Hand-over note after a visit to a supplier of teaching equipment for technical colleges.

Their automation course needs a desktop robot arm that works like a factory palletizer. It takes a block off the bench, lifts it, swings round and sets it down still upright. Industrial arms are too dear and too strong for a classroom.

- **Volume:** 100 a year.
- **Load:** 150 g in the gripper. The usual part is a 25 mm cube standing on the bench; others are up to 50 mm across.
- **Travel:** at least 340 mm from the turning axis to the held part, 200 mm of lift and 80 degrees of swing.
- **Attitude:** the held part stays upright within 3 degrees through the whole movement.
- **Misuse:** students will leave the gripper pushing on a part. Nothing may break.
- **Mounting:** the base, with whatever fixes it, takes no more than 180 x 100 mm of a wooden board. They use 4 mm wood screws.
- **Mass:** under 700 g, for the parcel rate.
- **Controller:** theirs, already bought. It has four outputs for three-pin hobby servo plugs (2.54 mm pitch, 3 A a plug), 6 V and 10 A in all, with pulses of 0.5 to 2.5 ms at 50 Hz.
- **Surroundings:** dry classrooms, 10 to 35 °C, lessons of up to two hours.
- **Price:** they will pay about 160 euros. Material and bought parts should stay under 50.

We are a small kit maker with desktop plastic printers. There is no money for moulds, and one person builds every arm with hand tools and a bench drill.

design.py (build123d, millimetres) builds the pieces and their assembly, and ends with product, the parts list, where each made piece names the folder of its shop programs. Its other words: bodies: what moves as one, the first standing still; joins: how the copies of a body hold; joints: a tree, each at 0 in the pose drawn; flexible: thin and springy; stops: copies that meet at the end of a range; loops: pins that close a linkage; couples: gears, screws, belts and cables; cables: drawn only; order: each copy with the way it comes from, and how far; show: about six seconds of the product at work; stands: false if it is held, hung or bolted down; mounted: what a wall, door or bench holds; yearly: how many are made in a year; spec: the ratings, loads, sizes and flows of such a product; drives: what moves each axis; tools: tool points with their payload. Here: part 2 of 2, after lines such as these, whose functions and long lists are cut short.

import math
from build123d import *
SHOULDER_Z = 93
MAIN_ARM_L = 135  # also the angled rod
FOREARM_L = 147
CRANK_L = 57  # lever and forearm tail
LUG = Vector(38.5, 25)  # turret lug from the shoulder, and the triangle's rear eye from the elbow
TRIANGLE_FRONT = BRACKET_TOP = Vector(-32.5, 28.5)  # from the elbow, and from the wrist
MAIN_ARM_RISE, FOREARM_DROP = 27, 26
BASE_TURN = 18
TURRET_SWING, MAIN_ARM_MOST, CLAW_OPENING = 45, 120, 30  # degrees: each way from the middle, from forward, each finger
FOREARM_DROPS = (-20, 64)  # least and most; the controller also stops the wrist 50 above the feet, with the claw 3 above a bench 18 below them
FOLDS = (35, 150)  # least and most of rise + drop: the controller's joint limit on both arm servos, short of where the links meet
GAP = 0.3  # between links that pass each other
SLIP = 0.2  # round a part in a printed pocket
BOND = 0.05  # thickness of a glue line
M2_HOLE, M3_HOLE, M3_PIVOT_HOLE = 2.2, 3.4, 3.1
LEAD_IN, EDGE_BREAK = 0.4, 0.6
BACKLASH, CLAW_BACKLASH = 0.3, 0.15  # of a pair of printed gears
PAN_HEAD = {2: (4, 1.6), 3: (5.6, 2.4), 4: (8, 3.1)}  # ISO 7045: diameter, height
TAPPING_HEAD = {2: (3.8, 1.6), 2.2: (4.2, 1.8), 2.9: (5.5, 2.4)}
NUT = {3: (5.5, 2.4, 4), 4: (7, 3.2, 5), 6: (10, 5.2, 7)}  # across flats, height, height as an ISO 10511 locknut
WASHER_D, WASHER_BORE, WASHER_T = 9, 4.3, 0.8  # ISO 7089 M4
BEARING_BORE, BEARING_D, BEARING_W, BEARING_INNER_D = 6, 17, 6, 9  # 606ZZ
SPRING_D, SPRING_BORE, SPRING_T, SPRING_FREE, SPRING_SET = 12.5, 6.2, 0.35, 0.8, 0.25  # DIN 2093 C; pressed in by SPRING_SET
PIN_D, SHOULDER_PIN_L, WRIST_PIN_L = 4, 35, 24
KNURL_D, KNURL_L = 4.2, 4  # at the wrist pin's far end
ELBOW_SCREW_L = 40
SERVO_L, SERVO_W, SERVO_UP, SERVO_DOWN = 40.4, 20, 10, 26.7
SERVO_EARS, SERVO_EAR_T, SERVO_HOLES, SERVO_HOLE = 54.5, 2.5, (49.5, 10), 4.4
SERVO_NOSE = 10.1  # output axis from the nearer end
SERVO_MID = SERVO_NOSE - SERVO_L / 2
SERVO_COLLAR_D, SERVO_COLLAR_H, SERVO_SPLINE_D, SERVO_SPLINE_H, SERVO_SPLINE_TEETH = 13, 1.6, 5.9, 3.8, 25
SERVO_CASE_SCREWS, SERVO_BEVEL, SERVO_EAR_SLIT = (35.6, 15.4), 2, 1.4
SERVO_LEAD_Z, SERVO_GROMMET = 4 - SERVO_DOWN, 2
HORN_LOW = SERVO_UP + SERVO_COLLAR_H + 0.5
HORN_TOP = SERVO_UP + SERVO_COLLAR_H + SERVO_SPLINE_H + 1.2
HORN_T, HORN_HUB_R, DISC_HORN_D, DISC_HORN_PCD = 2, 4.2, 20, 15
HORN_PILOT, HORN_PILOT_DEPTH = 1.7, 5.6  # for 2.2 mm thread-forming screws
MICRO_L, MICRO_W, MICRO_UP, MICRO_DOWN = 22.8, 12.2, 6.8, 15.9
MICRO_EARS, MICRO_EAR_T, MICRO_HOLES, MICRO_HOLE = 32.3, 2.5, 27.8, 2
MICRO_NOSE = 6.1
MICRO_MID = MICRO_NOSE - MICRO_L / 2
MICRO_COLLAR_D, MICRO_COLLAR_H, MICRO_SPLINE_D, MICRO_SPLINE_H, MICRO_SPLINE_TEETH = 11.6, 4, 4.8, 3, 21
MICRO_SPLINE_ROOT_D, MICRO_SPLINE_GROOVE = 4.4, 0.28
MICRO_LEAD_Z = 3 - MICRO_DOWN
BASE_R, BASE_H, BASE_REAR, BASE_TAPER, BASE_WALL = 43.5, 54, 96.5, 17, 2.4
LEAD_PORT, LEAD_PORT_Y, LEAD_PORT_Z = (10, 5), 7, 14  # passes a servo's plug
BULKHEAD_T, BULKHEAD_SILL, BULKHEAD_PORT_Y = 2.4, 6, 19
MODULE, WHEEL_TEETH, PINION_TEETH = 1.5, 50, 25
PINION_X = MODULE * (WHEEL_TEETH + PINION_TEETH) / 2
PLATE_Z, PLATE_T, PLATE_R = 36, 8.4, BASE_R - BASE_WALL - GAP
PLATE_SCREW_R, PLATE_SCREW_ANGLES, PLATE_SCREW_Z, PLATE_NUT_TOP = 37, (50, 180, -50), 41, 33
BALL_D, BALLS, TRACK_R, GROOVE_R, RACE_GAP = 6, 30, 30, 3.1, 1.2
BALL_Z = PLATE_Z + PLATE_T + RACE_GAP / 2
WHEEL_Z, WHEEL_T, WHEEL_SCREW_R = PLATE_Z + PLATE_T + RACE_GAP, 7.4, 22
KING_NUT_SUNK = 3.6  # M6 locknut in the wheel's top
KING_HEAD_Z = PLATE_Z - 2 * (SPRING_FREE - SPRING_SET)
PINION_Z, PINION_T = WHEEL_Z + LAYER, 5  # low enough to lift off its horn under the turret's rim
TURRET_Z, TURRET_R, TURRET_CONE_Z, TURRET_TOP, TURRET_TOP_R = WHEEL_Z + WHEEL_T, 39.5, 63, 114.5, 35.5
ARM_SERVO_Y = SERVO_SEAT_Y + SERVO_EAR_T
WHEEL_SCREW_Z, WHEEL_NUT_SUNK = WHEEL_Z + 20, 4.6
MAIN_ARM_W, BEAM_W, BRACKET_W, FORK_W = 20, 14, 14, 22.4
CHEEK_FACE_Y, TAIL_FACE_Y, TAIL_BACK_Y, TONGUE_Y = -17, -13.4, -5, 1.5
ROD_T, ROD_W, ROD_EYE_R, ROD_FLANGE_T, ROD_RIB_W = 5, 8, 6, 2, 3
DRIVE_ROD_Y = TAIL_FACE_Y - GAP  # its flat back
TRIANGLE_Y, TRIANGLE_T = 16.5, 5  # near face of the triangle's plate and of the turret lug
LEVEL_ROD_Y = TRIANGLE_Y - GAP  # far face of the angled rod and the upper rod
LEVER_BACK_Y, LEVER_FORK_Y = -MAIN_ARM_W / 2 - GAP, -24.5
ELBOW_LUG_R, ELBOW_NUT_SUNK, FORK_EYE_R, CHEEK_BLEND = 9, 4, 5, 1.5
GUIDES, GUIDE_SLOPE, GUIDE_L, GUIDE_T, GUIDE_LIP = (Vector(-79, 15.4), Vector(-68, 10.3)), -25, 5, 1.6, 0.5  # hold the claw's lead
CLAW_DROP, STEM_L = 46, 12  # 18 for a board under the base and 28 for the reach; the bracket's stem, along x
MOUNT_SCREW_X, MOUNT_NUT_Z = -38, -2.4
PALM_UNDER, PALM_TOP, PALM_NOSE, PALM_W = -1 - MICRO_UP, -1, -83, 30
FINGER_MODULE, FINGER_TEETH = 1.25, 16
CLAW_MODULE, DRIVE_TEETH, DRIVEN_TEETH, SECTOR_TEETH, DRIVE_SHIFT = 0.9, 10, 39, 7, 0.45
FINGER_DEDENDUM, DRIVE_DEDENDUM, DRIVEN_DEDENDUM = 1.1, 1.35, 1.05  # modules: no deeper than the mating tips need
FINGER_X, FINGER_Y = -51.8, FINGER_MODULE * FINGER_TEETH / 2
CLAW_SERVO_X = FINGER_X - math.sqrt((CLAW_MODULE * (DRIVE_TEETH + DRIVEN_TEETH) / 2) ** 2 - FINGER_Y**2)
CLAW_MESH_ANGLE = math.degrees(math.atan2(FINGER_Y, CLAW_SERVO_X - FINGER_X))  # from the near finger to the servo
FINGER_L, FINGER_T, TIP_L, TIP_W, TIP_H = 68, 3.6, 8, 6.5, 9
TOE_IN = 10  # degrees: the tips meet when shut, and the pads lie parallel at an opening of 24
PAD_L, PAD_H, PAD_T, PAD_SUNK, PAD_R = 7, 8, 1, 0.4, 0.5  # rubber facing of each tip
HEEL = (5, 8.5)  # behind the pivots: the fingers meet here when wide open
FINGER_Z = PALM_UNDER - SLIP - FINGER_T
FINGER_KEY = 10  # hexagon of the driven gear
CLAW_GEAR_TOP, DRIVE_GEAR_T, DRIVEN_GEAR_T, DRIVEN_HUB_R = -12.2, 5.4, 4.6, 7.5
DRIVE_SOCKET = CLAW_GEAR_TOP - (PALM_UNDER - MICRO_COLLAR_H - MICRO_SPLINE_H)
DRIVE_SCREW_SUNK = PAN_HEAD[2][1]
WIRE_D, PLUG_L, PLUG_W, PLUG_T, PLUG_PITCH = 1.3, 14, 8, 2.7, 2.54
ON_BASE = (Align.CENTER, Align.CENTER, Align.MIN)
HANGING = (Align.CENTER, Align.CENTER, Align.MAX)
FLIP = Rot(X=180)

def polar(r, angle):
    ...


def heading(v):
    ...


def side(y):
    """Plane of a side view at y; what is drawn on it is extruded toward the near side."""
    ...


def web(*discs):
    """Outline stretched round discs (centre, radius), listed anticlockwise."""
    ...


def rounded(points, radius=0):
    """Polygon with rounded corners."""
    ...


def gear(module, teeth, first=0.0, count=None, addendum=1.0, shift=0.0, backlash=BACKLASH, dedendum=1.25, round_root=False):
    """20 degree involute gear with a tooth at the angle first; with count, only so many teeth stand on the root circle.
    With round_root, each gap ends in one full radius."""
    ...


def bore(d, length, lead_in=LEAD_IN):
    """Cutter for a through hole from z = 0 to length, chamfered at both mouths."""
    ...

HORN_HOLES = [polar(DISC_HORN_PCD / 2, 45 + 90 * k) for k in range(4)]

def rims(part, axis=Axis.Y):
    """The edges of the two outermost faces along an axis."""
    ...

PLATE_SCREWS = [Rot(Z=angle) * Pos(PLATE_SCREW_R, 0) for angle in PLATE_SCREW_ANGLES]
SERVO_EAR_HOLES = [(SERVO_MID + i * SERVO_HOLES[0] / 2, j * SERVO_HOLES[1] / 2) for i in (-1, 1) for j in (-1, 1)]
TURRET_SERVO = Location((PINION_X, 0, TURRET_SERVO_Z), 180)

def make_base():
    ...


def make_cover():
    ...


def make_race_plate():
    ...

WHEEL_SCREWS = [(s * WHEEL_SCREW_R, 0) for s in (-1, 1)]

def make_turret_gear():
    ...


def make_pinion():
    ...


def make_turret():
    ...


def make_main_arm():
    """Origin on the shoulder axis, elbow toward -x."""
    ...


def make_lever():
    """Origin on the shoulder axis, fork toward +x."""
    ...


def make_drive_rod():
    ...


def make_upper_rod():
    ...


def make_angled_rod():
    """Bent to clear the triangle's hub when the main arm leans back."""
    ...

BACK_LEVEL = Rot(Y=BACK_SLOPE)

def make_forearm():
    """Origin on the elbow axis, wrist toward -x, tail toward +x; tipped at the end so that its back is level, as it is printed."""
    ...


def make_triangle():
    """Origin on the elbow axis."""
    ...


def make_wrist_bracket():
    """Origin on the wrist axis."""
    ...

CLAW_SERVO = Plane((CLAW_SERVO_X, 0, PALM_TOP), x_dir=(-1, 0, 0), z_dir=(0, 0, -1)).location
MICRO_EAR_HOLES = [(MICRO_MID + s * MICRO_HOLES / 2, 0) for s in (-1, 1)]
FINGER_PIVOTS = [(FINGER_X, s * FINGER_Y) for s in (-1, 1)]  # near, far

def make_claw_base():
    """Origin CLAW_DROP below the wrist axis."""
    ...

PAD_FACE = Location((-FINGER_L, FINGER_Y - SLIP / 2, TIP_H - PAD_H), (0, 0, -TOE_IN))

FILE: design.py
def finger(hand):
    """Origin on its pivot, tip toward -x. hand is 1 for the near finger and -1 for the far one."""
    pitch, tip_root = 360 / FINGER_TEETH, TIP_L - FINGER_L
    first, count = (45, 4) if hand > 0 else (45 + pitch / 2, 3)
    toe, jaw = [Vector(p.X, p.Y) for p in ((PAD_FACE * Pos(x, PAD_SUNK - PAD_T)).position for x in (0, TIP_L + 1))]
    with BuildPart() as part:
        with BuildSketch():
            add(gear(FINGER_MODULE, FINGER_TEETH, first, count, 0.8, backlash=CLAW_BACKLASH, dedendum=FINGER_DEDENDUM, round_root=True))
            with BuildLine():  # the blade bows outward round the work, 1 clear of a centred 50 mm block's rear corners
                outer = ThreePointArc((0, -8), (-30, -12), (tip_root - 1, FINGER_Y - TIP_W))
                inner = ThreePointArc(jaw, (-30, -2), (0, 6))
                Polyline(outer @ 1, toe + polar(2.4, -90 - TOE_IN), toe, jaw)
                Line(inner @ 1, outer @ 0)
            make_face()
            add(Rot(Z=-CLAW_OPENING) * rounded([(0, 0), (HEEL[1] - 0.5, 0), (HEEL[1], FINGER_Y), (HEEL[0], FINGER_Y)], 0.5))
        extrude(amount=TIP_H)
        with BuildSketch(side(20)):  # leaves the raised tip
            with Locations((tip_root, FINGER_T)):
                RectangleRounded(2 * FINGER_L, 20, 2, align=(Align.MIN, Align.MIN))
        extrude(amount=40, mode=Mode.SUBTRACT)
        with Locations(PAD_FACE * Pos(PAD_L, -PAD_T)):  # seat of the pad: a ledge under it and a shoulder behind it
            Box(TIP_L, 2 * PAD_T, TIP_H, align=(Align.MAX, Align.MIN, Align.MIN), mode=Mode.SUBTRACT)
        if hand > 0:
            with BuildSketch():
                RegularPolygon(FINGER_KEY / 2 + BOND, 6, major_radius=False)
            extrude(amount=FINGER_T, mode=Mode.SUBTRACT)
        else:
            add(bore(M3_PIVOT_HOLE, FINGER_T), mode=Mode.SUBTRACT)
            mirror(about=Plane.XZ, mode=Mode.REPLACE)
    return part.part


def make_near_finger():
    return finger(1)


def make_far_finger():
    return finger(-1)


def make_pad():
    """Rubber facing of a finger tip, lying flat."""
    with BuildPart() as pad:
        with BuildSketch():
            RectangleRounded(PAD_L, PAD_H, PAD_R)
        extrude(amount=PAD_T)
    return pad.part


def spline_socket():
    """Corners of the socket for the micro servo's output spline: 4.8 mm, 21 teeth."""
    pitch, rib = 360 / MICRO_SPLINE_TEETH, math.degrees(MICRO_SPLINE_GROOVE / MICRO_SPLINE_D)
    flank = ((MICRO_SPLINE_D, -rib), (MICRO_SPLINE_ROOT_D, -rib), (MICRO_SPLINE_ROOT_D, rib), (MICRO_SPLINE_D, rib))
    return [polar(d / 2, 180 + k * pitch + angle) for k in range(MICRO_SPLINE_TEETH) for d, angle in flank]


def make_drive_gear():
    """z = 0 is its top face. The servo's spline bottoms in the socket, and the M2 screw draws the gear up to it."""
    with BuildPart() as pinion:
        with BuildSketch():
            add(gear(CLAW_MODULE, DRIVE_TEETH, CLAW_MESH_ANGLE - 180 + 180 / DRIVE_TEETH, None, 0.8, DRIVE_SHIFT, CLAW_BACKLASH, DRIVE_DEDENDUM, round_root=True))
        extrude(amount=-DRIVE_GEAR_T)
        with BuildSketch():
            add(rounded(spline_socket()))
        extrude(amount=-DRIVE_SOCKET, mode=Mode.SUBTRACT)
        Cone(MICRO_SPLINE_ROOT_D / 2, MICRO_SPLINE_ROOT_D / 2 + 0.3, 0.3, align=HANGING, mode=Mode.SUBTRACT)
        with Locations(Location((0, 0, -DRIVE_GEAR_T), (180, 0, 0))):
            CounterBoreHole(M2_HOLE / 2, PAN_HEAD[2][0] / 2 + SLIP, DRIVE_SCREW_SUNK, DRIVE_GEAR_T)
    return pinion.part


def make_driven_gear():
    """A toothed sector whose hexagon is glued into the near finger; z = 0 is the top of the teeth.
    Its teeth stay in mesh from shut to the fingers' stop, with one to spare at each end."""
    pitch, pitch_r, shoulder = 360 / DRIVEN_TEETH, CLAW_MODULE * DRIVEN_TEETH / 2, FINGER_Z - CLAW_GEAR_TOP
    last = CLAW_MESH_ANGLE + pitch
    first = last - (SECTOR_TEETH - 1) * pitch
    with BuildPart() as wheel:
        with BuildSketch():
            add(gear(CLAW_MODULE, DRIVEN_TEETH, first, SECTOR_TEETH, 1, -DRIVE_SHIFT, CLAW_BACKLASH, DRIVEN_DEDENDUM, round_root=True))
            add(web(((0, 0), DRIVEN_HUB_R), *[(polar(pitch_r, angle), 2) for angle in (first, (first + last) / 2, last)]), mode=Mode.INTERSECT)
        extrude(amount=-DRIVEN_GEAR_T)
        Cylinder(DRIVEN_HUB_R, shoulder, align=ON_BASE)
        with BuildSketch(Plane.XY.offset(shoulder)):
            RegularPolygon(FINGER_KEY / 2, 6, major_radius=False)
        extrude(amount=FINGER_T)
        chamfer(wheel.edges().group_by(Axis.Z)[-1], LEAD_IN)
        with Locations((0, 0, -DRIVEN_GEAR_T)):
            add(bore(M3_PIVOT_HOLE, DRIVEN_GEAR_T + shoulder + FINGER_T), mode=Mode.SUBTRACT)
    return wheel.part


# ---------------------------------------------------------------- bought units
SERVO_CORNERS = [(SERVO_MID + i * SERVO_CASE_SCREWS[0] / 2, j * SERVO_CASE_SCREWS[1] / 2) for i in (-1, 1) for j in (-1, 1)]


def servo_shell(length, width, up, down, mid, collar_d, collar_h, spline_d, bevel=0):
    """Three-part case with the gear covers on top."""
    with BuildPart() as shell:
        with BuildSketch(Plane.XY.offset(-down)):
            with Locations((mid, 0)):
                RectangleRounded(length, width, 1)
        extrude(amount=up + down)
        if bevel:  # round the bottom cover
            with BuildPart(mode=Mode.INTERSECT):
                with Locations((mid, 0, -down)):
                    Box(length, width, up + down, align=ON_BASE)
                chamfer(edges().group_by(Axis.Z)[0], bevel)
        else:
            fillet(shell.edges().group_by(Axis.Z)[0], 0.6)
        with BuildSketch(Plane.XY.offset(-0.1 * down), Plane.XY.offset(-0.7 * down)):  # seams
            with Locations((mid, 0)):
                Rectangle(length + 1, width + 1)
                RectangleRounded(length - 0.5, width - 0.5, 0.75, mode=Mode.SUBTRACT)
        extrude(amount=0.25, mode=Mode.SUBTRACT)
        with BuildSketch(Plane.XY.offset(up)):
            Circle(collar_d / 2)
            with Locations((-0.57 * collar_d, 0)):
                Circle(0.24 * collar_d)
        extrude(amount=collar_h)
        with Locations((0, 0, up + collar_h)):
            Hole(spline_d / 2 + 0.05, 2)
    return shell.part


def make_servo_case():
    with BuildPart() as case:
        add(servo_shell(SERVO_L, SERVO_W, SERVO_UP, SERVO_DOWN, SERVO_MID, SERVO_COLLAR_D, SERVO_COLLAR_H, SERVO_SPLINE_D, SERVO_BEVEL))
        with BuildSketch():
            with Locations((SERVO_MID, 0)):
                RectangleRounded(SERVO_EARS, SERVO_W - 1, 1.5)
            with Locations(*SERVO_EAR_HOLES):
                Circle(SERVO_HOLE / 2, mode=Mode.SUBTRACT)
            with Locations(*[(x + math.copysign(SERVO_HOLE / 2, x), y) for x, y in SERVO_EAR_HOLES]):
                Rectangle(SERVO_HOLE / 2, SERVO_EAR_SLIT, mode=Mode.SUBTRACT)
        extrude(amount=SERVO_EAR_T)
        with Locations((SERVO_NOSE, 0, SERVO_LEAD_Z)):
            Box(2 * SERVO_GROMMET, 4.4, 3)
        with Locations(*[Location((x, y, -SERVO_DOWN), (180, 0, 0)) for x, y in SERVO_CORNERS]):
            CounterBoreHole(1, PAN_HEAD[2][0] / 2 + 0.05, PAN_HEAD[2][1], 22)
        with Locations((SERVO_MID, 0, -SERVO_DOWN)):
            Cylinder(1.2, 0.6, mode=Mode.SUBTRACT)  # dimple in the bottom cover
    return case.part


def make_micro_servo_case():
    with BuildPart() as case:
        add(servo_shell(MICRO_L, MICRO_W, MICRO_UP, MICRO_DOWN, MICRO_MID, MICRO_COLLAR_D, MICRO_COLLAR_H, MICRO_SPLINE_D))
        with BuildSketch():
            with Locations((MICRO_MID, 0)):
                RectangleRounded(MICRO_EARS, MICRO_W, 1)
            with Locations(*MICRO_EAR_HOLES):
                Circle(MICRO_HOLE / 2, mode=Mode.SUBTRACT)
        extrude(amount=MICRO_EAR_T)
    return case.part


def spline_shaft(d, teeth, collar_top, height, screw):
    with BuildPart() as shaft:
        with Locations((0, 0, collar_top + height)):
            Cylinder(d / 2, height + 2, align=HANGING)
            with PolarLocations(d / 2, teeth):
                Box(0.1 * d, 1.3 * d / teeth, height - 0.4, align=HANGING, mode=Mode.SUBTRACT)
            Hole(screw / 2, height + 1.6)
    return shaft.part


def make_servo_output():
    return spline_shaft(SERVO_SPLINE_D, SERVO_SPLINE_TEETH, SERVO_UP + SERVO_COLLAR_H, SERVO_SPLINE_H, 3)


def make_micro_servo_output():
    return spline_shaft(MICRO_SPLINE_D, MICRO_SPLINE_TEETH, MICRO_UP + MICRO_COLLAR_H, MICRO_SPLINE_H, 2)


def make_disc_horn():
    with BuildPart() as horn:
        with Locations((0, 0, HORN_TOP)):
            Cylinder(DISC_HORN_D / 2, HORN_T, align=HANGING)
        with Locations((0, 0, HORN_LOW)):
            Cylinder(HORN_HUB_R, HORN_TOP - HORN_LOW, align=ON_BASE)
            Cylinder(SERVO_SPLINE_D / 2 - 0.02, SERVO_SPLINE_H - 0.5, align=ON_BASE, mode=Mode.SUBTRACT)  # pushed onto the spline
            with PolarLocations(SERVO_SPLINE_D / 2, SERVO_SPLINE_TEETH):
                Box(0.5, 0.28, SERVO_SPLINE_H - 0.5, align=ON_BASE)
            Cone(SERVO_SPLINE_D / 2 + 0.25, SERVO_SPLINE_D / 2 - 0.3, 0.55, align=ON_BASE, mode=Mode.SUBTRACT)  # lead-in
        Hole(1.6)
        with Locations(*HORN_HOLES):
            Hole(HORN_PILOT / 2)
    return horn.part


def ring(outer, inner, height):
    with BuildPart() as part:
        Cylinder(outer / 2, height, align=ON_BASE)
        Hole(inner / 2)
    return part.part


def make_bearing_inner_ring():
    return ring(BEARING_INNER_D, BEARING_BORE, BEARING_W)


def make_bearing_outer_ring():
    with BuildPart() as outer:
        add(ring(BEARING_D, BEARING_INNER_D + 0.1, BEARING_W))
        with Locations((0, 0, 0), (0, 0, BEARING_W)):
            Cylinder(BEARING_D / 2 - 1.3, 0.6, mode=Mode.SUBTRACT)  # the shields lie below the rings' faces
    return outer.part


def make_ball():
    with BuildPart() as ball:
        Sphere(BALL_D / 2)
    return ball.part


def make_washer():
    return ring(WASHER_D, WASHER_BORE, WASHER_T)


def make_disc_spring():
    """DIN 2093 C 12.5, unloaded; the outer edge stands on z = 0."""
    with BuildPart() as disc:
        with BuildSketch(Plane.XZ):
            Polygon((SPRING_D / 2, 0), (SPRING_D / 2, SPRING_T), (SPRING_BORE / 2, SPRING_FREE), (SPRING_BORE / 2, SPRING_FREE - SPRING_T), align=None)
        revolve(axis=Axis.Z)
    return disc.part


def pan_screw(d, length, pointed=False):
    """Cross-recess pan head screw, ISO 7045 or thread-forming."""
    head_d, head_h = (TAPPING_HEAD if pointed else PAN_HEAD)[d]
    tip_r, tip_l = (0.1 * d, 0.8 * d) if pointed else (0.38 * d, 0.12 * d)
    with BuildPart() as screw:
        with BuildSketch(Plane.XZ):
            with BuildLine():
                shank = Polyline((0.27 * head_d, head_h), (0, head_h), (0, -length), (tip_r, -length), (d / 2, tip_l - length),
                                 (d / 2, 0), (head_d / 2, 0), (head_d / 2, 0.4 * head_h))
                RadiusArc(shank @ 1, shank @ 0, -0.45 * head_d)
            make_face()
        revolve(axis=Axis.Z)
        with Locations((0, 0, head_h)):
            for turn in (0, 90):
                Box(0.5 * head_d, 0.12 * head_d, 1.2 * head_h, rotation=(0, 0, turn), mode=Mode.SUBTRACT)
    return screw.part


def make_king_bolt():
    """ISO 4762 M6 x 25."""
    with BuildPart() as bolt:
        Cylinder(5, 6, align=ON_BASE)
        Cylinder(3, 25, align=HANGING)
        chamfer(rims(bolt, Axis.Z), 0.5)
        with BuildSketch(Plane.XY.offset(6)):
            RegularPolygon(2.5, 6, major_radius=False)
        extrude(amount=-3.3, mode=Mode.SUBTRACT)
    return bolt.part


def make_mount_screw():
    """ISO 10642 M3 x 10."""
    with BuildPart() as screw:
        Cone(1.5, 3.36, 1.86, align=HANGING)
        Cylinder(1.5, 10, align=HANGING)
        with BuildSketch():
            RegularPolygon(1, 6, major_radius=False)
        extrude(amount=-1.3, mode=Mode.SUBTRACT)
    return screw.part


def locknut(size):
    flats, height, lock_height = NUT[size]
    with BuildPart() as part:
        with BuildSketch():
            RegularPolygon(flats / 2, 6, major_radius=False)
        extrude(amount=height)
        Cylinder(0.47 * flats, lock_height, align=ON_BASE)
        fillet(part.edges().group_by(Axis.Z)[-1], 0.1 * flats)
        Hole(size / 2)
    return part.part


def round_bar(d, length):
    with BuildPart() as bar:
        Cylinder(d / 2, length, align=ON_BASE)
        chamfer(rims(bar, Axis.Z), 0.4)
    return bar.part


def make_wrist_pin():
    """Hinge pin for plastics; its straight knurl, at the z = 0 end, bites into one prong of the fork."""
    with BuildPart() as pin:
        add(round_bar(PIN_D, WRIST_PIN_L))
        with BuildSketch(Plane.XY.offset(LEAD_IN)):
            with PolarLocations(KNURL_D / 2 - 0.3, 16):
                RegularPolygon(0.3, 4)
        extrude(amount=KNURL_L)
    return pin.part


def make_plug():
    """Three-pin servo plug, keyed by two bevels; the wires enter at x = 0."""
    with BuildPart() as plug:
        Box(PLUG_L, PLUG_W, PLUG_T, align=(Align.MIN, Align.CENTER, Align.CENTER))
        chamfer(plug.edges().filter_by(Axis.X).group_by(Axis.Z)[-1], 0.6)
        with Locations(*[(PLUG_L, k * PLUG_PITCH, 0) for k in (-1, 0, 1)]):
            Box(10, 1, 1, mode=Mode.SUBTRACT)
    return plug.part


def make_coupling():
    """The claw servo's plug in the socket of its extension lead."""
    # One body with the three wires running through along x
    with BuildPart() as coupling:
        Box(PLUG_L, PLUG_W, PLUG_T, align=(Align.MAX, Align.CENTER, Align.CENTER))
        Box(PLUG_L, PLUG_W + 1, PLUG_T + 1, align=(Align.MIN, Align.CENTER, Align.CENTER))
        chamfer(coupling.edges().filter_by(Axis.X).group_by(Axis.Z)[-1], 0.6)
        with BuildSketch(Plane.YZ):
            SlotOverall(3 * WIRE_D + 0.1, WIRE_D + 0.1)
        extrude(amount=PLUG_L, both=True, mode=Mode.SUBTRACT)
    return coupling.part


SHOULDER = Vector(0, SHOULDER_Z)
ELBOW = SHOULDER + polar(MAIN_ARM_L, 180 - MAIN_ARM_RISE)
WRIST = ELBOW + polar(FOREARM_L, 180 + FOREARM_DROP)
TAIL_EYE = ELBOW + polar(CRANK_L, FOREARM_DROP)
LEVER_EYE = SHOULDER + polar(CRANK_L, FOREARM_DROP)
LUG_EYE, REAR_EYE, FRONT_EYE = SHOULDER + LUG, ELBOW + LUG, ELBOW + TRIANGLE_FRONT
TOP_EYE = WRIST + BRACKET_TOP


def link(pivot, angle=0.0):
    return Location((pivot.X, 0, pivot.Y), (0, -angle, 0))


def facing(pivot, y, way):
    """A place on a pivot's axis whose z points to the far (1) or near (-1) side."""
    return Location((pivot.X, y, pivot.Y), (-90 * way, 0, 0))


MAIN_ARM = link(SHOULDER, -MAIN_ARM_RISE)
LEVER = link(SHOULDER, FOREARM_DROP)
FOREARM = link(ELBOW, FOREARM_DROP)
CLAW = link(WRIST) * Pos(Z=-CLAW_DROP)
SHOULDER_SERVO = Plane((0, ARM_SERVO_Y, SHOULDER_Z), x_dir=(0, 0, 1), z_dir=(0, -1, 0)).location
ELBOW_SERVO = Plane((0, -ARM_SERVO_Y, SHOULDER_Z), x_dir=(0, 0, 1), z_dir=(0, 1, 0)).location
BASE = Rot(Z=BASE_TURN)
PINION_TURN = Rot(Z=BASE_TURN * WHEEL_TEETH / PINION_TEETH)
PINION = BASE * Pos(PINION_X, 0, PINION_Z) * PINION_TURN
SERVOS = (BASE * TURRET_SERVO, SHOULDER_SERVO, ELBOW_SERVO)
HORNS = (SERVOS[0] * PINION_TURN, MAIN_ARM * facing(Vector(), ARM_SERVO_Y, -1), LEVER * facing(Vector(), -ARM_SERVO_Y, 1))
HORN_SCREWS = [Pos(hole.X, hole.Y, HORN_TOP - HORN_T) * FLIP for hole in HORN_HOLES]

# The rods' M4 pivots, by name: axis, y under the head, y under the washer, screw length
PIVOTS = {
    "lever": (LEVER_EYE, LEVER_BACK_Y, LEVER_FORK_Y, 25),
    "tail": (TAIL_EYE, TAIL_BACK_Y, DRIVE_ROD_Y - ROD_T, 25),
    "lug": (LUG_EYE, LEVEL_ROD_Y - ROD_T, TRIANGLE_Y + TRIANGLE_T, 20),
    "rear": (REAR_EYE, LEVEL_ROD_Y - ROD_T, TRIANGLE_Y + TRIANGLE_T, 20),
    "front": (FRONT_EYE, LEVEL_ROD_Y - ROD_T, TRIANGLE_Y + TRIANGLE_T, 20),
    "top": (TOP_EYE, LEVEL_ROD_Y, -BRACKET_W / 2, 30),
}


def head_place(name):
    axis, head_y, washer_y, _ = PIVOTS[name]
    return facing(axis, head_y, math.copysign(1, head_y - washer_y))


def washer_place(name):
    axis, head_y, washer_y, _ = PIVOTS[name]
    return facing(axis, washer_y, math.copysign(1, washer_y - head_y))


ELBOW_NUT = FOREARM * facing(Vector(), CHEEK_FACE_Y + ELBOW_NUT_SUNK, -1)
ELBOW_HEAD = facing(ELBOW, TRIANGLE_Y + TRIANGLE_T, 1)
ON_WASHER = Pos(Z=WASHER_T)
NEAR_PAD = (Pos(*FINGER_PIVOTS[0], FINGER_Z) * PAD_FACE * Pos(PAD_L / 2, -PAD_T, PAD_H / 2)).position
PADS = [CLAW * Pos(NEAR_PAD.X, s * NEAR_PAD.Y, NEAR_PAD.Z) * Rot(Z=-s * TOE_IN) * Rot(X=-s * 90) for s in (1, -1)]  # near, far

# The four plugs lie on the bench behind the base: turret, shoulder, elbow, claw
PLUGS = [Vector(150, y, PLUG_T / 2) for y in (30, 45, -30, -10)]
COUPLING = Location((-91, 34, 157), (0, 8, 0))  # the claw's plug meets its extension lead here

if __name__ == "__main__":
    case, output, horn, ball, washer = make_servo_case(), make_servo_output(), make_disc_horn(), make_ball(), make_washer()
    case_screw, servo_screw, disc_screw = pan_screw(2, 20), pan_screw(2.9, 9.5, True), pan_screw(2.2, 6.5, True)
    m3_screw, m3_nut, m4_locknut, plug = pan_screw(3, 20), locknut(3), locknut(4), make_plug()
    assembly = Compound(children=[
        BASE * make_base(),  # Base-1
        BASE * Pos(Z=BASE_H) * make_cover(),  # Cover-1
        BASE * Pos(Z=PLATE_Z) * make_race_plate(),  # Race plate-1
        Pos(Z=WHEEL_Z) * make_turret_gear(),  # Turret gear-1
        PINION * make_pinion(),  # Pinion-1
        Location() * make_turret(),  # Turret-1
        MAIN_ARM * make_main_arm(),  # Main arm-1
        LEVER * make_lever(),  # Lever-1
        link(LEVER_EYE, heading(TAIL_EYE - LEVER_EYE)) * facing(Vector(), DRIVE_ROD_Y, -1) * make_drive_rod(),  # Drive rod-1
        link(LUG_EYE, -MAIN_ARM_RISE) * facing(Vector(), LEVEL_ROD_Y, -1) * make_angled_rod(),  # Angled rod-1
        link(FRONT_EYE, heading(TOP_EYE - FRONT_EYE)) * facing(Vector(), LEVEL_ROD_Y - ROD_T, 1) * make_upper_rod(),  # Upper rod-1
        FOREARM * BACK_LEVEL.inverse() * make_forearm(),  # Forearm-1
        link(ELBOW) * make_triangle(),  # Triangle-1
        link(WRIST) * make_wrist_bracket(),  # Wrist bracket-1
        CLAW * make_claw_base(),  # Claw base-1
        CLAW * Pos(*FINGER_PIVOTS[0], FINGER_Z) * make_near_finger(),  # Near finger-1
        CLAW * Pos(*FINGER_PIVOTS[1], FINGER_Z) * make_far_finger(),  # Far finger-1
        CLAW * Pos(CLAW_SERVO_X, 0, CLAW_GEAR_TOP) * make_drive_gear(),  # Drive gear-1
        CLAW * Pos(*FINGER_PIVOTS[0], CLAW_GEAR_TOP) * make_driven_gear(),  # Driven gear-1
        *[place * make_pad() for place in PADS],  # Pad
        *[place * case for place in SERVOS],  # Servo case
        *[place * output for place in HORNS],  # Servo output
        *[place * Pos(x, y, PAN_HEAD[2][1] - SERVO_DOWN) * FLIP * case_screw for place in SERVOS for x, y in SERVO_CORNERS],  # Servo case screw
        *[place * horn for place in HORNS],  # Disc horn
        CLAW * CLAW_SERVO * make_micro_servo_case(),  # Micro servo case-1
        CLAW * CLAW_SERVO * make_micro_servo_output(),  # Micro servo output-1
        Pos(Z=PLATE_Z) * make_bearing_outer_ring(),  # Bearing outer ring-1
        Pos(Z=PLATE_Z) * make_bearing_inner_ring(),  # Bearing inner ring-1

        *[Pos(Z=BALL_Z) * place * ball for place in PolarLocations(TRACK_R, BALLS)],  # Ball
        Pos(Z=KING_HEAD_Z) * FLIP * make_king_bolt(),  # King bolt-1
        *[Pos(Z=(KING_HEAD_Z + PLATE_Z) / 2) * Rot(X=turn) * make_disc_spring() for turn in (180, 0)],  # Disc spring
        Pos(Z=TURRET_Z - KING_NUT_SUNK) * locknut(6),  # King nut-1
        *[SERVOS[0] * Pos(*hole, SERVO_EAR_T) * servo_screw for hole in SERVO_EAR_HOLES],  # Servo screw
        *[place * Pos(hole) * FLIP * servo_screw for place in SERVOS[1:] for hole in SERVO_EAR_HOLES],  # Servo screw
        *[BASE * Pos(Z=PLATE_SCREW_Z) * place * pan_screw(3, 16) for place in PLATE_SCREWS],  # Plate screw
        *[BASE * Pos(Z=PLATE_NUT_TOP) * place * FLIP * m3_nut for place in PLATE_SCREWS],  # M3 nut
        *[Pos(x, y, WHEEL_SCREW_Z) * m3_screw for x, y in WHEEL_SCREWS],  # M3 screw
        *[Pos(x, y, WHEEL_Z + WHEEL_NUT_SUNK) * FLIP * m3_nut for x, y in WHEEL_SCREWS],  # M3 nut
        HORNS[0] * Pos(Z=HORN_TOP) * pan_screw(3, 6),  # Horn screw-1
        *[HORNS[0] * seat * disc_screw for seat in HORN_SCREWS],  # Pinion screw
        *[place * seat * disc_screw for place in HORNS[1:] for seat in HORN_SCREWS],  # Hub screw
        facing(SHOULDER, -SHOULDER_PIN_L / 2, 1) * round_bar(PIN_D, SHOULDER_PIN_L),  # Shoulder pin-1
        facing(WRIST, WRIST_PIN_L / 2, -1) * make_wrist_pin(),  # Wrist pin-1
        ELBOW_HEAD * pan_screw(4, ELBOW_SCREW_L),  # Elbow screw-1
        *[head_place(name) * pan_screw(4, PIVOTS[name][3]) for name in ("lever", "tail")],  # Drive rod screw
        *[head_place(name) * pan_screw(4, PIVOTS[name][3]) for name in ("lug", "rear", "front")],  # Rod screw
        head_place("top") * pan_screw(4, PIVOTS["top"][3]),  # Top screw-1
        *[place * washer for place in map(washer_place, PIVOTS)],  # Washer
        *[washer_place(name) * ON_WASHER * m4_locknut for name in PIVOTS if name != "top"],  # Locknut
        ELBOW_NUT * m4_locknut,  # Locknut-6
        washer_place("top") * ON_WASHER * locknut(4),  # Top nut-1
        CLAW * Pos(*FINGER_PIVOTS[0], CLAW_GEAR_TOP - DRIVEN_GEAR_T) * FLIP * m3_screw,  # M3 screw-3
        CLAW * Pos(*FINGER_PIVOTS[1], FINGER_Z) * FLIP * pan_screw(3, 16),  # Finger screw-1
        *[CLAW * Pos(x, y, PALM_TOP) * locknut(3) for x, y in FINGER_PIVOTS],  # Finger nut
        *[CLAW * CLAW_SERVO * Pos(hole) * FLIP * pan_screw(2, 6.5, True) for hole in MICRO_EAR_HOLES],  # Micro servo screw
        CLAW * Pos(CLAW_SERVO_X, 0, CLAW_GEAR_TOP - DRIVE_GEAR_T + DRIVE_SCREW_SUNK) * FLIP * pan_screw(2, 5),  # Gear screw-1
        CLAW * Pos(MOUNT_SCREW_X, 0, PALM_UNDER) * FLIP * make_mount_screw(),  # Mount screw-1
        CLAW * Pos(MOUNT_SCREW_X, 0, MOUNT_NUT_Z) * m3_nut,  # M3 nut-6
        *[Pos(at) * plug for at in PLUGS],  # Plug
        COUPLING * make_coupling(),  # Lead coupling-1
    ])


# ---------------------------------------------------------------- the product
X, Y, Z = Vector(1, 0, 0), Vector(0, 1, 0), Vector(0, 0, 1)
GREEN = "#22c322 plastic"
SERVO = "MG996R servo, metal gears, 6 V 2.5 A, 1.08 N m"
MICRO_SERVO = "SG90 micro servo, acetal gears, 6 V 0.7 A, 0.18 N m"
BEARING = "ball bearing 606ZZ, 6 x 17 x 6"
SERVO_STALL, SERVO_SPEED, MICRO_STALL, MICRO_SPEED = 1.08, 400, 0.18, 500  # N m, degrees a second
STEADY = 1 / 3  # of the stall torque
PAYLOAD = 0.15  # kg
TURRET_RATIO, CLAW_RATIO = WHEEL_TEETH / PINION_TEETH, DRIVEN_TEETH / DRIVE_TEETH


def xyz(v):
    return [round(c, 3) for c in Vector(v)]


def at(place, *point):
    return (place * Pos(*point)).position


def turned(place, direction):
    return at(place, direction) - place.position


def copies(name, *numbers):
    return [f"{name}-{n}" for n in numbers]


def printed(name, **more):
    return {name: {"folder": name.lower().replace(" ", "_"), "material": "PLA", "finish": GREEN, **more}}


def tapped(d, pitch, start, end):
    return [{"male": False, "d": d, "pitch": pitch, "from": list(start), "to": list(end)}]


def hinge(name, on, moves, pivot, **more):
    return {"name": name, "type": "hinge", "on": on, "moves": moves, "at": xyz((pivot.X, 0, pivot.Y)), "axis": xyz(Y), **more}


def claw_hinge(name, x, y, **more):
    return {"name": name, "type": "hinge", "on": "wrist", "moves": name, "at": xyz(at(CLAW, x, y, FINGER_Z)), "axis": xyz(Z), **more}


def loop(first, second, pivot, y):
    return {"between": [first, second], "at": xyz((pivot.X, y, pivot.Y)), "axis": xyz(Y)}


def drive(joint, by, stall, speed, ratio=1.0):
    return {"joint": joint, "by": by, "rated": round(STEADY * stall * ratio, 2), "peak": round(stall * ratio, 2), "speed": round(speed / ratio), "brake": False}


def put(names, way, travel):
    return {"put": [names] if isinstance(names, str) else names, "from": xyz(way), "travel": travel}


def put_by(name, *moves):
    return {"put": [name], "path": [xyz(move) for move in moves]}


def servo_parts(n):
    return [f"Servo case-{n}", f"Servo output-{n}", *copies("Servo case screw", *range(4 * n - 3, 4 * n + 1))]


PIVOT_SCREWS = dict(zip(PIVOTS, [*copies("Drive rod screw", 1, 2), *copies("Rod screw", 1, 2, 3), "Top screw-1"]))


def pivot_parts(name):
    n = list(PIVOTS).index(name) + 1
    return [PIVOT_SCREWS[name], f"Washer-{n}", "Top nut-1" if name == "top" else f"Locknut-{n}"]


def bolt_up(name):
    _, head_y, washer_y, length = PIVOTS[name]
    way = Y * math.copysign(1, head_y - washer_y)
    screw, washer, nut = pivot_parts(name)
    return [put(screw, way, length + 25), put(washer, -way, 25), put(nut, -way, 25)]


def lead(*route):
    """The three wires of a flat servo lead along (body, point, direction across the ribbon)."""
    points = [Vector(point) for _, point, _ in route]
    first, *chords, last = [b - a for a, b in zip(points, points[1:])]
    bends = [a / a.dot(a) + b / b.dot(b) for a, b in zip(chords, chords[1:])]
    ways = [way.normalized() for way in (first, first, *bends, last, last)]  # straight out of the servo and into the plug
    flats = [(across - way * across.dot(way)).normalized() for (_, _, across), way in zip(route, ways)]
    return [{"d": WIRE_D, "finish": f"{colour} plastic",
             "through": [[body, xyz(point + flat * k * WIRE_D), xyz(way)] for (body, _, _), point, way, flat in zip(route, points, ways, flats)]}
            for k, colour in ((-1, "#f07020"), (0, "#c01820"), (1, "#5a2418"))]


def outlet(body, servo, across):
    return [(body, at(servo, SERVO_NOSE + SERVO_GROMMET + out, 0, SERVO_LEAD_Z), across) for out in (0, 1)]


def into_plug(n):
    return [("base", PLUGS[n] - X * back, Y) for back in (6, 0)]


def on_forearm(x, y, z):
    """A point of the claw's lead where it lies flat along the forearm's far side."""
    return "forearm", at(FOREARM, x, y, z), turned(FOREARM * Rot(Y=-GUIDE_SLOPE), Z)


GUIDE_Y = BEAM_W / 2 + (WIRE_D + GAP) / 2
GRIP = at(CLAW, NEAR_PAD.X, 0, NEAR_PAD.Z)
SPLINE_TOP, MICRO_SPLINE_TOP = SERVO_UP + SERVO_COLLAR_H + SERVO_SPLINE_H, MICRO_UP + MICRO_COLLAR_H + MICRO_SPLINE_H

product = {
    "name": "Printed desktop palletizer arm",
    "yearly": 100,
    "pieces": {
        **printed("Base"), **printed("Cover"), **printed("Race plate"), **printed("Turret gear"), **printed("Pinion"),
        **printed("Turret"), **printed("Main arm"), **printed("Lever"), **printed("Drive rod"), **printed("Angled rod"),
        **printed("Upper rod"), **printed("Forearm"), **printed("Triangle"), **printed("Wrist bracket"), **printed("Claw base"),
        **printed("Near finger"), **printed("Far finger"), **printed("Drive gear"), **printed("Driven gear"),
        "Pad": {"folder": "pad", "material": "rubber NR", "finish": "green rubber"},
        "Servo case": {"bought": SERVO, "material": "pa6, glass-filled", "finish": "black plastic", "grams": 51.8},
        "Servo output": {"bought": SERVO, "material": "brass", "finish": "brass", "grams": 1.2,
                         "threads": tapped(3, 0.5, (0, 0, SPLINE_TOP), (0, 0, SPLINE_TOP - 5.4))},
        "Servo case screw": {"bought": SERVO, "material": "steel", "finish": "zinc steel", "grams": 0.5},
        "Disc horn": {"bought": "servo horn, 20 mm disc, 25 tooth spline", "material": "pom", "finish": "black plastic", "grams": 0.9},
        "Micro servo case": {"bought": MICRO_SERVO, "material": "pc", "finish": "#14307a plastic", "grams": 8.7},
        "Micro servo output": {"bought": MICRO_SERVO, "material": "pom", "finish": "white plastic", "grams": 0.3,
                               "threads": tapped(2, 0.4, (0, 0, MICRO_SPLINE_TOP), (0, 0, MICRO_SPLINE_TOP - 4.6))},
        "Bearing outer ring": {"bought": BEARING, "material": "bearing steel 100Cr6", "finish": "steel", "grams": 4.5},
        "Bearing inner ring": {"bought": BEARING, "material": "bearing steel 100Cr6", "finish": "steel", "grams": 1.5},
        "Ball": {"bought": f"acetal bearing ball {BALL_D} mm", "material": "pom", "finish": "white plastic", "grams": 0.16},
        "King bolt": {"bought": "ISO4762 M6x25"},
        "Disc spring": {"bought": "disc spring DIN 2093 C, 12.5 x 6.2 x 0.35, 151 N", "material": "spring steel 51CrV4",
                        "finish": "phosphated, dark grey", "grams": 0.25, "flexible": True},
        "King nut": {"bought": "ISO7040 M6"},
        "Servo screw": {"bought": "TAPPING 2.9x9.5"},
        "Plate screw": {"bought": "ISO7045 M3x16"},
        "M3 screw": {"bought": "ISO7045 M3x20"},
        "Finger screw": {"bought": "ISO7045 M3x16"},
        "M3 nut": {"bought": "ISO10511 M3"},
        "Horn screw": {"bought": "ISO7045 M3x6"},
        "Pinion screw": {"bought": "TAPPING 2.2x6.5"},
        "Hub screw": {"bought": "TAPPING 2.2x6.5"},
        "Shoulder pin": {"bought": f"ISO2338 {PIN_D}x{SHOULDER_PIN_L}"},
        "Wrist pin": {"bought": f"knurled hinge pin {PIN_D} x {WRIST_PIN_L}", "material": "steel", "finish": "zinc steel", "grams": 2.4},
        "Elbow screw": {"bought": f"ISO7045 M4x{ELBOW_SCREW_L}"},
        "Drive rod screw": {"bought": "ISO7045 M4x25"},
        "Rod screw": {"bought": "ISO7045 M4x20"},
        "Top screw": {"bought": "ISO7045 M4x30"},
        "Washer": {"bought": "ISO7089 M4"},
        "Locknut": {"bought": "ISO10511 M4"},
        "Top nut": {"bought": "ISO10511 M4", "material": "pa6", "finish": "white plastic"},
        "Finger nut": {"bought": "ISO10511 M3", "material": "pa6", "finish": "white plastic"},
        "Micro servo screw": {"bought": "TAPPING 2x6.5"},
        "Gear screw": {"bought": "ISO7045 M2x5"},
        "Mount screw": {"bought": "ISO10642 M3x10"},
        "Plug": {"bought": "servo plug, 3 pins at 2.54 mm, keyed, 3 A", "material": "pa6", "finish": "black plastic", "grams": 0.4},
        "Lead coupling": {"bought": "servo plug and extension socket, 3 pins at 2.54 mm, 3 A", "material": "pa6", "finish": "black plastic", "grams": 0.9},
    },
    "bodies": {
        "base": ["Base-1"],
        "pinion": ["Pinion-1", "Disc horn-1", "Servo output-1", "Horn screw-1", *copies("Pinion screw", 1, 2, 3, 4)],
        "turret": ["Turret-1", "Turret gear-1", "King bolt-1", *copies("Disc spring", 1, 2), "King nut-1", "Bearing inner ring-1", "Shoulder pin-1",
                   *copies("M3 screw", 1, 2), *copies("M3 nut", 4, 5), *copies("Servo case", 2, 3),
                   *copies("Servo case screw", *range(5, 13)), *copies("Servo screw", *range(5, 13)), *pivot_parts("lug")],
        "main arm": ["Main arm-1", "Disc horn-2", *copies("Hub screw", 1, 2, 3, 4), "Servo output-2"],
        "lever": ["Lever-1", "Disc horn-3", *copies("Hub screw", 5, 6, 7, 8), "Servo output-3", *pivot_parts("lever")],
        "drive rod": ["Drive rod-1"],
        "angled rod": ["Angled rod-1"],
        "forearm": ["Forearm-1", "Elbow screw-1", "Locknut-6", *pivot_parts("tail"), "Wrist pin-1"],
        "triangle": ["Triangle-1", *pivot_parts("rear"), *pivot_parts("front"), "Lead coupling-1"],
        "upper rod": ["Upper rod-1"],
        "wrist": ["Wrist bracket-1", *pivot_parts("top"), "Claw base-1", "Mount screw-1", "M3 nut-6", "Micro servo case-1",
                  *copies("Micro servo screw", 1, 2), "M3 screw-3", "Finger screw-1", *copies("Finger nut", 1, 2)],
        "claw": ["Near finger-1", "Driven gear-1", "Pad-1"],
        "far finger": ["Far finger-1", "Pad-2"],
        "claw pinion": ["Drive gear-1", "Micro servo output-1", "Gear screw-1"],
    },
    "joins": [
        ["Bearing outer ring-1", "Race plate-1", "press"],
        ["Wrist pin-1", "Forearm-1", "press"],
        # The horns are splined push fits. The turret's has its centre screw. The two on the arm are screwed to their links, which
        # the post keeps from backing off the splines; the shoulder pin, which lies captive between them, leaves no way to a centre screw
        *[[f"Disc horn-{n}", f"Servo output-{n}", "press"] for n in (1, 2, 3)],
        # Cyanoacrylate. The hexagon's glue line and shoulder see 0.6 MPa with the servo stalled
        ["Driven gear-1", "Near finger-1", "glue"],
        ["Pad-1", "Near finger-1", "glue"],
        ["Pad-2", "Far finger-1", "glue"],
        ["Cover-1", "Base-1", "rests"],
    ],
    "joints": [
        {"name": "turret", "type": "hinge", "on": "base", "moves": "turret", "at": [0, 0, BALL_Z], "axis": xyz(Z), "range": [BASE_TURN - TURRET_SWING, BASE_TURN + TURRET_SWING]},
        {"name": "pinion", "type": "hinge", "on": "base", "moves": "pinion", "at": xyz(PINION.position), "axis": xyz(Z)},
        # As on every palletizer, the two arm axes share a limit (FOLDS). With the main arm at its lowest the forearm works from
        # 8 to 45 degrees down, where the wrist is 50 up; it rises a degree further for each degree of the main arm, so the shoulder moves first
        hinge("shoulder", "turret", "main arm", SHOULDER, range=[0, MAIN_ARM_MOST - MAIN_ARM_RISE]),
        hinge("elbow", "turret", "lever", SHOULDER, range=[FOREARM_DROP - drop for drop in reversed(FOREARM_DROPS)],
              after={"shoulder": FOLDS[0] - FOREARM_DROPS[0] - MAIN_ARM_RISE}),
        hinge("forearm", "main arm", "forearm", ELBOW),
        hinge("drive rod", "lever", "drive rod", LEVER_EYE),
        hinge("angled rod", "turret", "angled rod", LUG_EYE),
        hinge("triangle", "main arm", "triangle", ELBOW),
        hinge("wrist", "forearm", "wrist", WRIST),
        hinge("upper rod", "triangle", "upper rod", FRONT_EYE),
        claw_hinge("claw", *FINGER_PIVOTS[0], range=[0, CLAW_OPENING]),
        claw_hinge("far finger", *FINGER_PIVOTS[1]),
        claw_hinge("claw pinion", CLAW_SERVO_X, 0),
    ],
    "stops": [{"joint": "claw", "at": CLAW_OPENING, "between": ["Near finger-1", "Far finger-1"]}],
    "loops": [
        loop("drive rod", "forearm", TAIL_EYE, DRIVE_ROD_Y),
        loop("angled rod", "triangle", REAR_EYE, TRIANGLE_Y),
        loop("upper rod", "wrist", TOP_EYE, LEVEL_ROD_Y - ROD_T),
    ],
    "couples": [
        {"follows": "pinion", "drive": "turret", "ratio": -TURRET_RATIO, "between": ["Pinion-1", "Turret gear-1"]},
        {"follows": "claw pinion", "drive": "claw", "ratio": -CLAW_RATIO, "between": ["Drive gear-1", "Driven gear-1"]},
        {"follows": "far finger", "drive": "claw", "ratio": -1, "between": ["Far finger-1", "Near finger-1"]},
    ],
    "drives": [
        drive("turret", servo_parts(1)[:2], SERVO_STALL, SERVO_SPEED, TURRET_RATIO),
        drive("shoulder", servo_parts(2)[:2], SERVO_STALL, SERVO_SPEED),
        drive("elbow", servo_parts(3)[:2], SERVO_STALL, SERVO_SPEED),
        drive("claw", ["Micro servo case-1", "Micro servo output-1"], MICRO_STALL, MICRO_SPEED, CLAW_RATIO),
    ],
    # At the micro servo's steady torque the claw pinches with 1.8 N, and its rubber pads (friction 0.8) hold 2.9 N, twice the
    # payload's weight; stalled, it pinches with 5.4 N
    "tools": [{"on": "Claw base-1", "at": xyz(GRIP), "payload_kg": PAYLOAD}],
    # One rail: 6 V, 10 A from the separate controller, which holds the stop switch in the plus line and must fuse each plug on
    # its own, below the plug's 3 A: 2 A slow for a standard servo, 0.5 A slow for the claw. Each lead carries signal (orange),
    # plus (red) and ground (brown). Driver and potentiometer are inside each servo. There are no brakes: the arm sinks when
    # the supply is cut.
    #   Plug-1  turret servo, 2.5 A at stall, out through the base's rear port
    #   Plug-2  shoulder servo, 2.5 A, in a free loop behind the base
    #   Plug-3  elbow servo, 2.5 A, in a free loop down the near side
    #   Plug-4  claw servo, 0.7 A, through the forearm's guides, clear of the elbow screw's head, to the coupling and its extension lead
    "cables": [
        *lead(*outlet("base", SERVOS[0], turned(BASE, Y)), *[("base", at(BASE, point), turned(BASE, across)) for point, across in (
              ((34, 1, 10), Y + Z), ((26.5, 10, 12), Z), ((34, BULKHEAD_PORT_Y, LEAD_PORT_Z), Z), ((45, BULKHEAD_PORT_Y, LEAD_PORT_Z), Z),
              ((76, 14, LEAD_PORT_Z), Z), ((87, 12, LEAD_PORT_Z), Z), ((95, LEAD_PORT_Y + 1.5, LEAD_PORT_Z), Z))],
              ("base", (119, 35, 12), Y + Z), *into_plug(0)),
        *lead(*outlet("turret", SHOULDER_SERVO, X), ("turret", (0, 62, 112.5), X), ("turret", (1, 70, 110), X), ("turret", (8, 74, 96), X), ("base", (25, 72, 50), X),
              ("base", (60, 66, 30), Z), ("base", (87, 58, 61), -X), ("base", (99, 55, 86), Y - X), ("base", (115, 52, 100), Y), ("base", (128, 50, 83), Y),
              ("base", (132, 47, 41), Y), ("base", (134, 45, 10), Y), *into_plug(1)),
        *lead(*outlet("turret", ELBOW_SERVO, X), ("turret", (0, -62, 112.5), X), ("turret", (-2, -70, 109.5), X),
              ("turret", (-18, -71, 91), X - Z),
              ("base", (-35, -56, 66), X), ("base", (-34, -53, 34), X), ("base", (-19, -56, 8), X + Z), ("base", (10, -60, 2.2), Z + Y),
              ("base", (62, -58, 1), Y), ("base", (110, -38, 1), Y), *into_plug(2)),
        *lead(*[("wrist", at(CLAW * CLAW_SERVO, MICRO_NOSE + out, 0, MICRO_LEAD_Z), Y) for out in (0, 1)],
              *[("wrist", at(CLAW, point), Y) for point in (
                  (-84, 0, 16), (-84, 0, 23), (-79, 0, CLAW_DROP + 4), (-54, 0, CLAW_DROP + 29), (-33, 0, CLAW_DROP + 37))],
              on_forearm(-122, 6, 36), on_forearm(-99, GUIDE_Y, 24.7), *[on_forearm(c.X, GUIDE_Y, c.Y) for c in GUIDES],
              on_forearm(-58, GUIDE_Y + 1, 5.8), on_forearm(-44, 21, 2),
              ("triangle", (-133, 33, 150), Y), *[("triangle", at(COUPLING, x, 0, 0), Y) for x in (-PLUG_L - 4, -PLUG_L, PLUG_L, PLUG_L + 4)],
              ("main arm", (-38, 38, 143), Y), ("turret", (52, 39, 116), Y),
              ("base", (92, 25, 82), Y), ("base", (120, 0, 45), Y), ("base", (133, -9, 8), Y), *into_plug(3)),
    ],
    "order": [
        {"put": ["Base-1"]},
        *[put_by(f"M3 nut-{n}", polar(-9, angle + BASE_TURN), Z * 30) for n, angle in enumerate(PLATE_SCREW_ANGLES, 1)],
        put(servo_parts(1), Z, 55),
        put(copies("Servo screw", 1, 2, 3, 4), Z, 35),
        {"group": "race", "steps": [{"put": ["Race plate-1"]}, put(["Bearing outer ring-1", "Bearing inner ring-1"], -Z, 10)]},
        put("@race", Z, 25),
        put(copies("Plate screw", 1, 2, 3), Z, 30),
        {"group": "pinion", "steps": [{"put": ["Pinion-1"]}, put("Disc horn-1", -Z, 10), put(copies("Pinion screw", 1, 2, 3, 4), -Z, 15)]},
        put("@pinion", Z, 15),
        put("Horn screw-1", Z, 15),
        put(copies("Ball", *range(1, BALLS + 1)), Z, 15),
        {"group": "turret", "steps": [{"put": ["Turret gear-1"]}, put("King nut-1", Z, 10), put("Turret-1", Z, 10),
                                      put(copies("M3 nut", 4, 5), -Z, 10), put(copies("M3 screw", 1, 2), Z, 75)]},
        put("@turret", Z, 20),
        {"group": "king bolt", "steps": [{"put": ["King bolt-1"]}, put("Disc spring-1", Z, 30), put("Disc spring-2", Z, 30)]},
        put("@king bolt", -Z, 65),  # through the floor, with the base upright
        put_by("Cover-1", Z * 6, polar(70, BASE_TURN)),
        put("Angled rod-1", Z, 30),
        *bolt_up("lug"),
        # The far servo's spline carries the main arm on the axis. The pin is then pushed through lever, main arm and post until
        # it meets the far horn, and the near horn shuts it in. Each servo goes on centred; the controller stores what is left over
        {"group": "main arm", "steps": [{"put": ["Main arm-1"]}, put("Disc horn-2", Y, 10), put(copies("Hub screw", 1, 2, 3, 4), Y, 15)]},
        put_by("@main arm", -X * 45),
        put(servo_parts(2), Y, 25),
        put(copies("Servo screw", 5, 6, 7, 8), Y, 40),
        put("Lever-1", Z, 45),
        put("Shoulder pin-1", -Y, 60),
        put("Disc horn-3", -Y, 25),
        put(copies("Hub screw", 5, 6, 7, 8), -Y, 30),
        put(servo_parts(3), -Y, 25),
        put(copies("Servo screw", 9, 10, 11, 12), -Y, 40),
        put("Triangle-1", Y, 30),
        *bolt_up("rear"),
        {"group": "forearm", "steps": [{"put": ["Forearm-1"]}, put("Drive rod-1", -Y, 15), *bolt_up("tail"),
                                       put("Locknut-6", -Y, 10)]},
        put("@forearm", Z, 50),
        put("Elbow screw-1", Y, 60),
        *bolt_up("lever"),
        put("Wrist bracket-1", -X, 30),
        put("Wrist pin-1", Y, 30),
        put("Upper rod-1", Z, 30),
        *bolt_up("front"),
        *bolt_up("top"),
        put("M3 nut-6", -X, 12),
        {"group": "near finger", "steps": [{"put": ["Near finger-1"]}, put("Driven gear-1", -Z, 15), put("Pad-1", turned(PADS[0], Z), 5)]},
        {"group": "far finger", "steps": [{"put": ["Far finger-1"]}, put("Pad-2", turned(PADS[1], Z), 5)]},
        {"group": "claw", "steps": [
            {"put": ["Claw base-1"]},
            put("@far finger", -Z, 20), put("@near finger", -Z, 20),
            put(["M3 screw-3", "Finger screw-1"], -Z, 30), put(copies("Finger nut", 1, 2), Z, 25),
            put(["Micro servo case-1", "Micro servo output-1"], Z, 35),
            put(copies("Micro servo screw", 1, 2), Z, 25),
            put("Drive gear-1", -Z, 15), put("Gear screw-1", -Z, 15)]},
        put("@claw", -Z, 30),
        put("Mount screw-1", -Z, 25),
        put(copies("Plug", 1, 2, 3, 4), Z, 10),
        put("Lead coupling-1", Y, 15),
    ],
    "show": [
        {"move": {"shoulder": 25, "elbow": -25, "turret": 55, "claw": 25}, "seconds": 1.1},
        {"move": {"shoulder": 0, "elbow": -10}, "seconds": 0.7},  # to a cube level with the base's feet
        {"move": {"claw": TOE_IN}, "seconds": 0.4},
        {"move": {"shoulder": 65, "elbow": 20}, "seconds": 1},
        {"move": {"turret": -20}, "seconds": 1},
        {"move": {"shoulder": 0, "elbow": -10}, "seconds": 1},
        {"move": {"claw": 25}, "seconds": 0.4},
        {"move": {"shoulder": 0, "elbow": 0, "turret": 0, "claw": 0}, "seconds": 1},
    ],
    "stands": False,
    "mounted": ["Base-1"],  # by three wood screws through its feet; board and screws are the user's and are left out
    "spec": {
        "grams": 590,
        "volts": 6,
        "loads": [  # the payload on one finger, and each servo stalled
            {"on": "Near finger-1", "newtons": round(9.81 * PAYLOAD, 1), "way": xyz(-Z), "at": xyz(GRIP - Y * TIP_W / 2)},
            {"joint": "turret", "newton_metres": SERVO_STALL * TURRET_RATIO},
            {"joint": "shoulder", "newton_metres": SERVO_STALL},
            {"joint": "elbow", "newton_metres": SERVO_STALL},
            {"joint": "claw", "newton_metres": round(MICRO_STALL * CLAW_RATIO, 2)},
        ],
    },
}
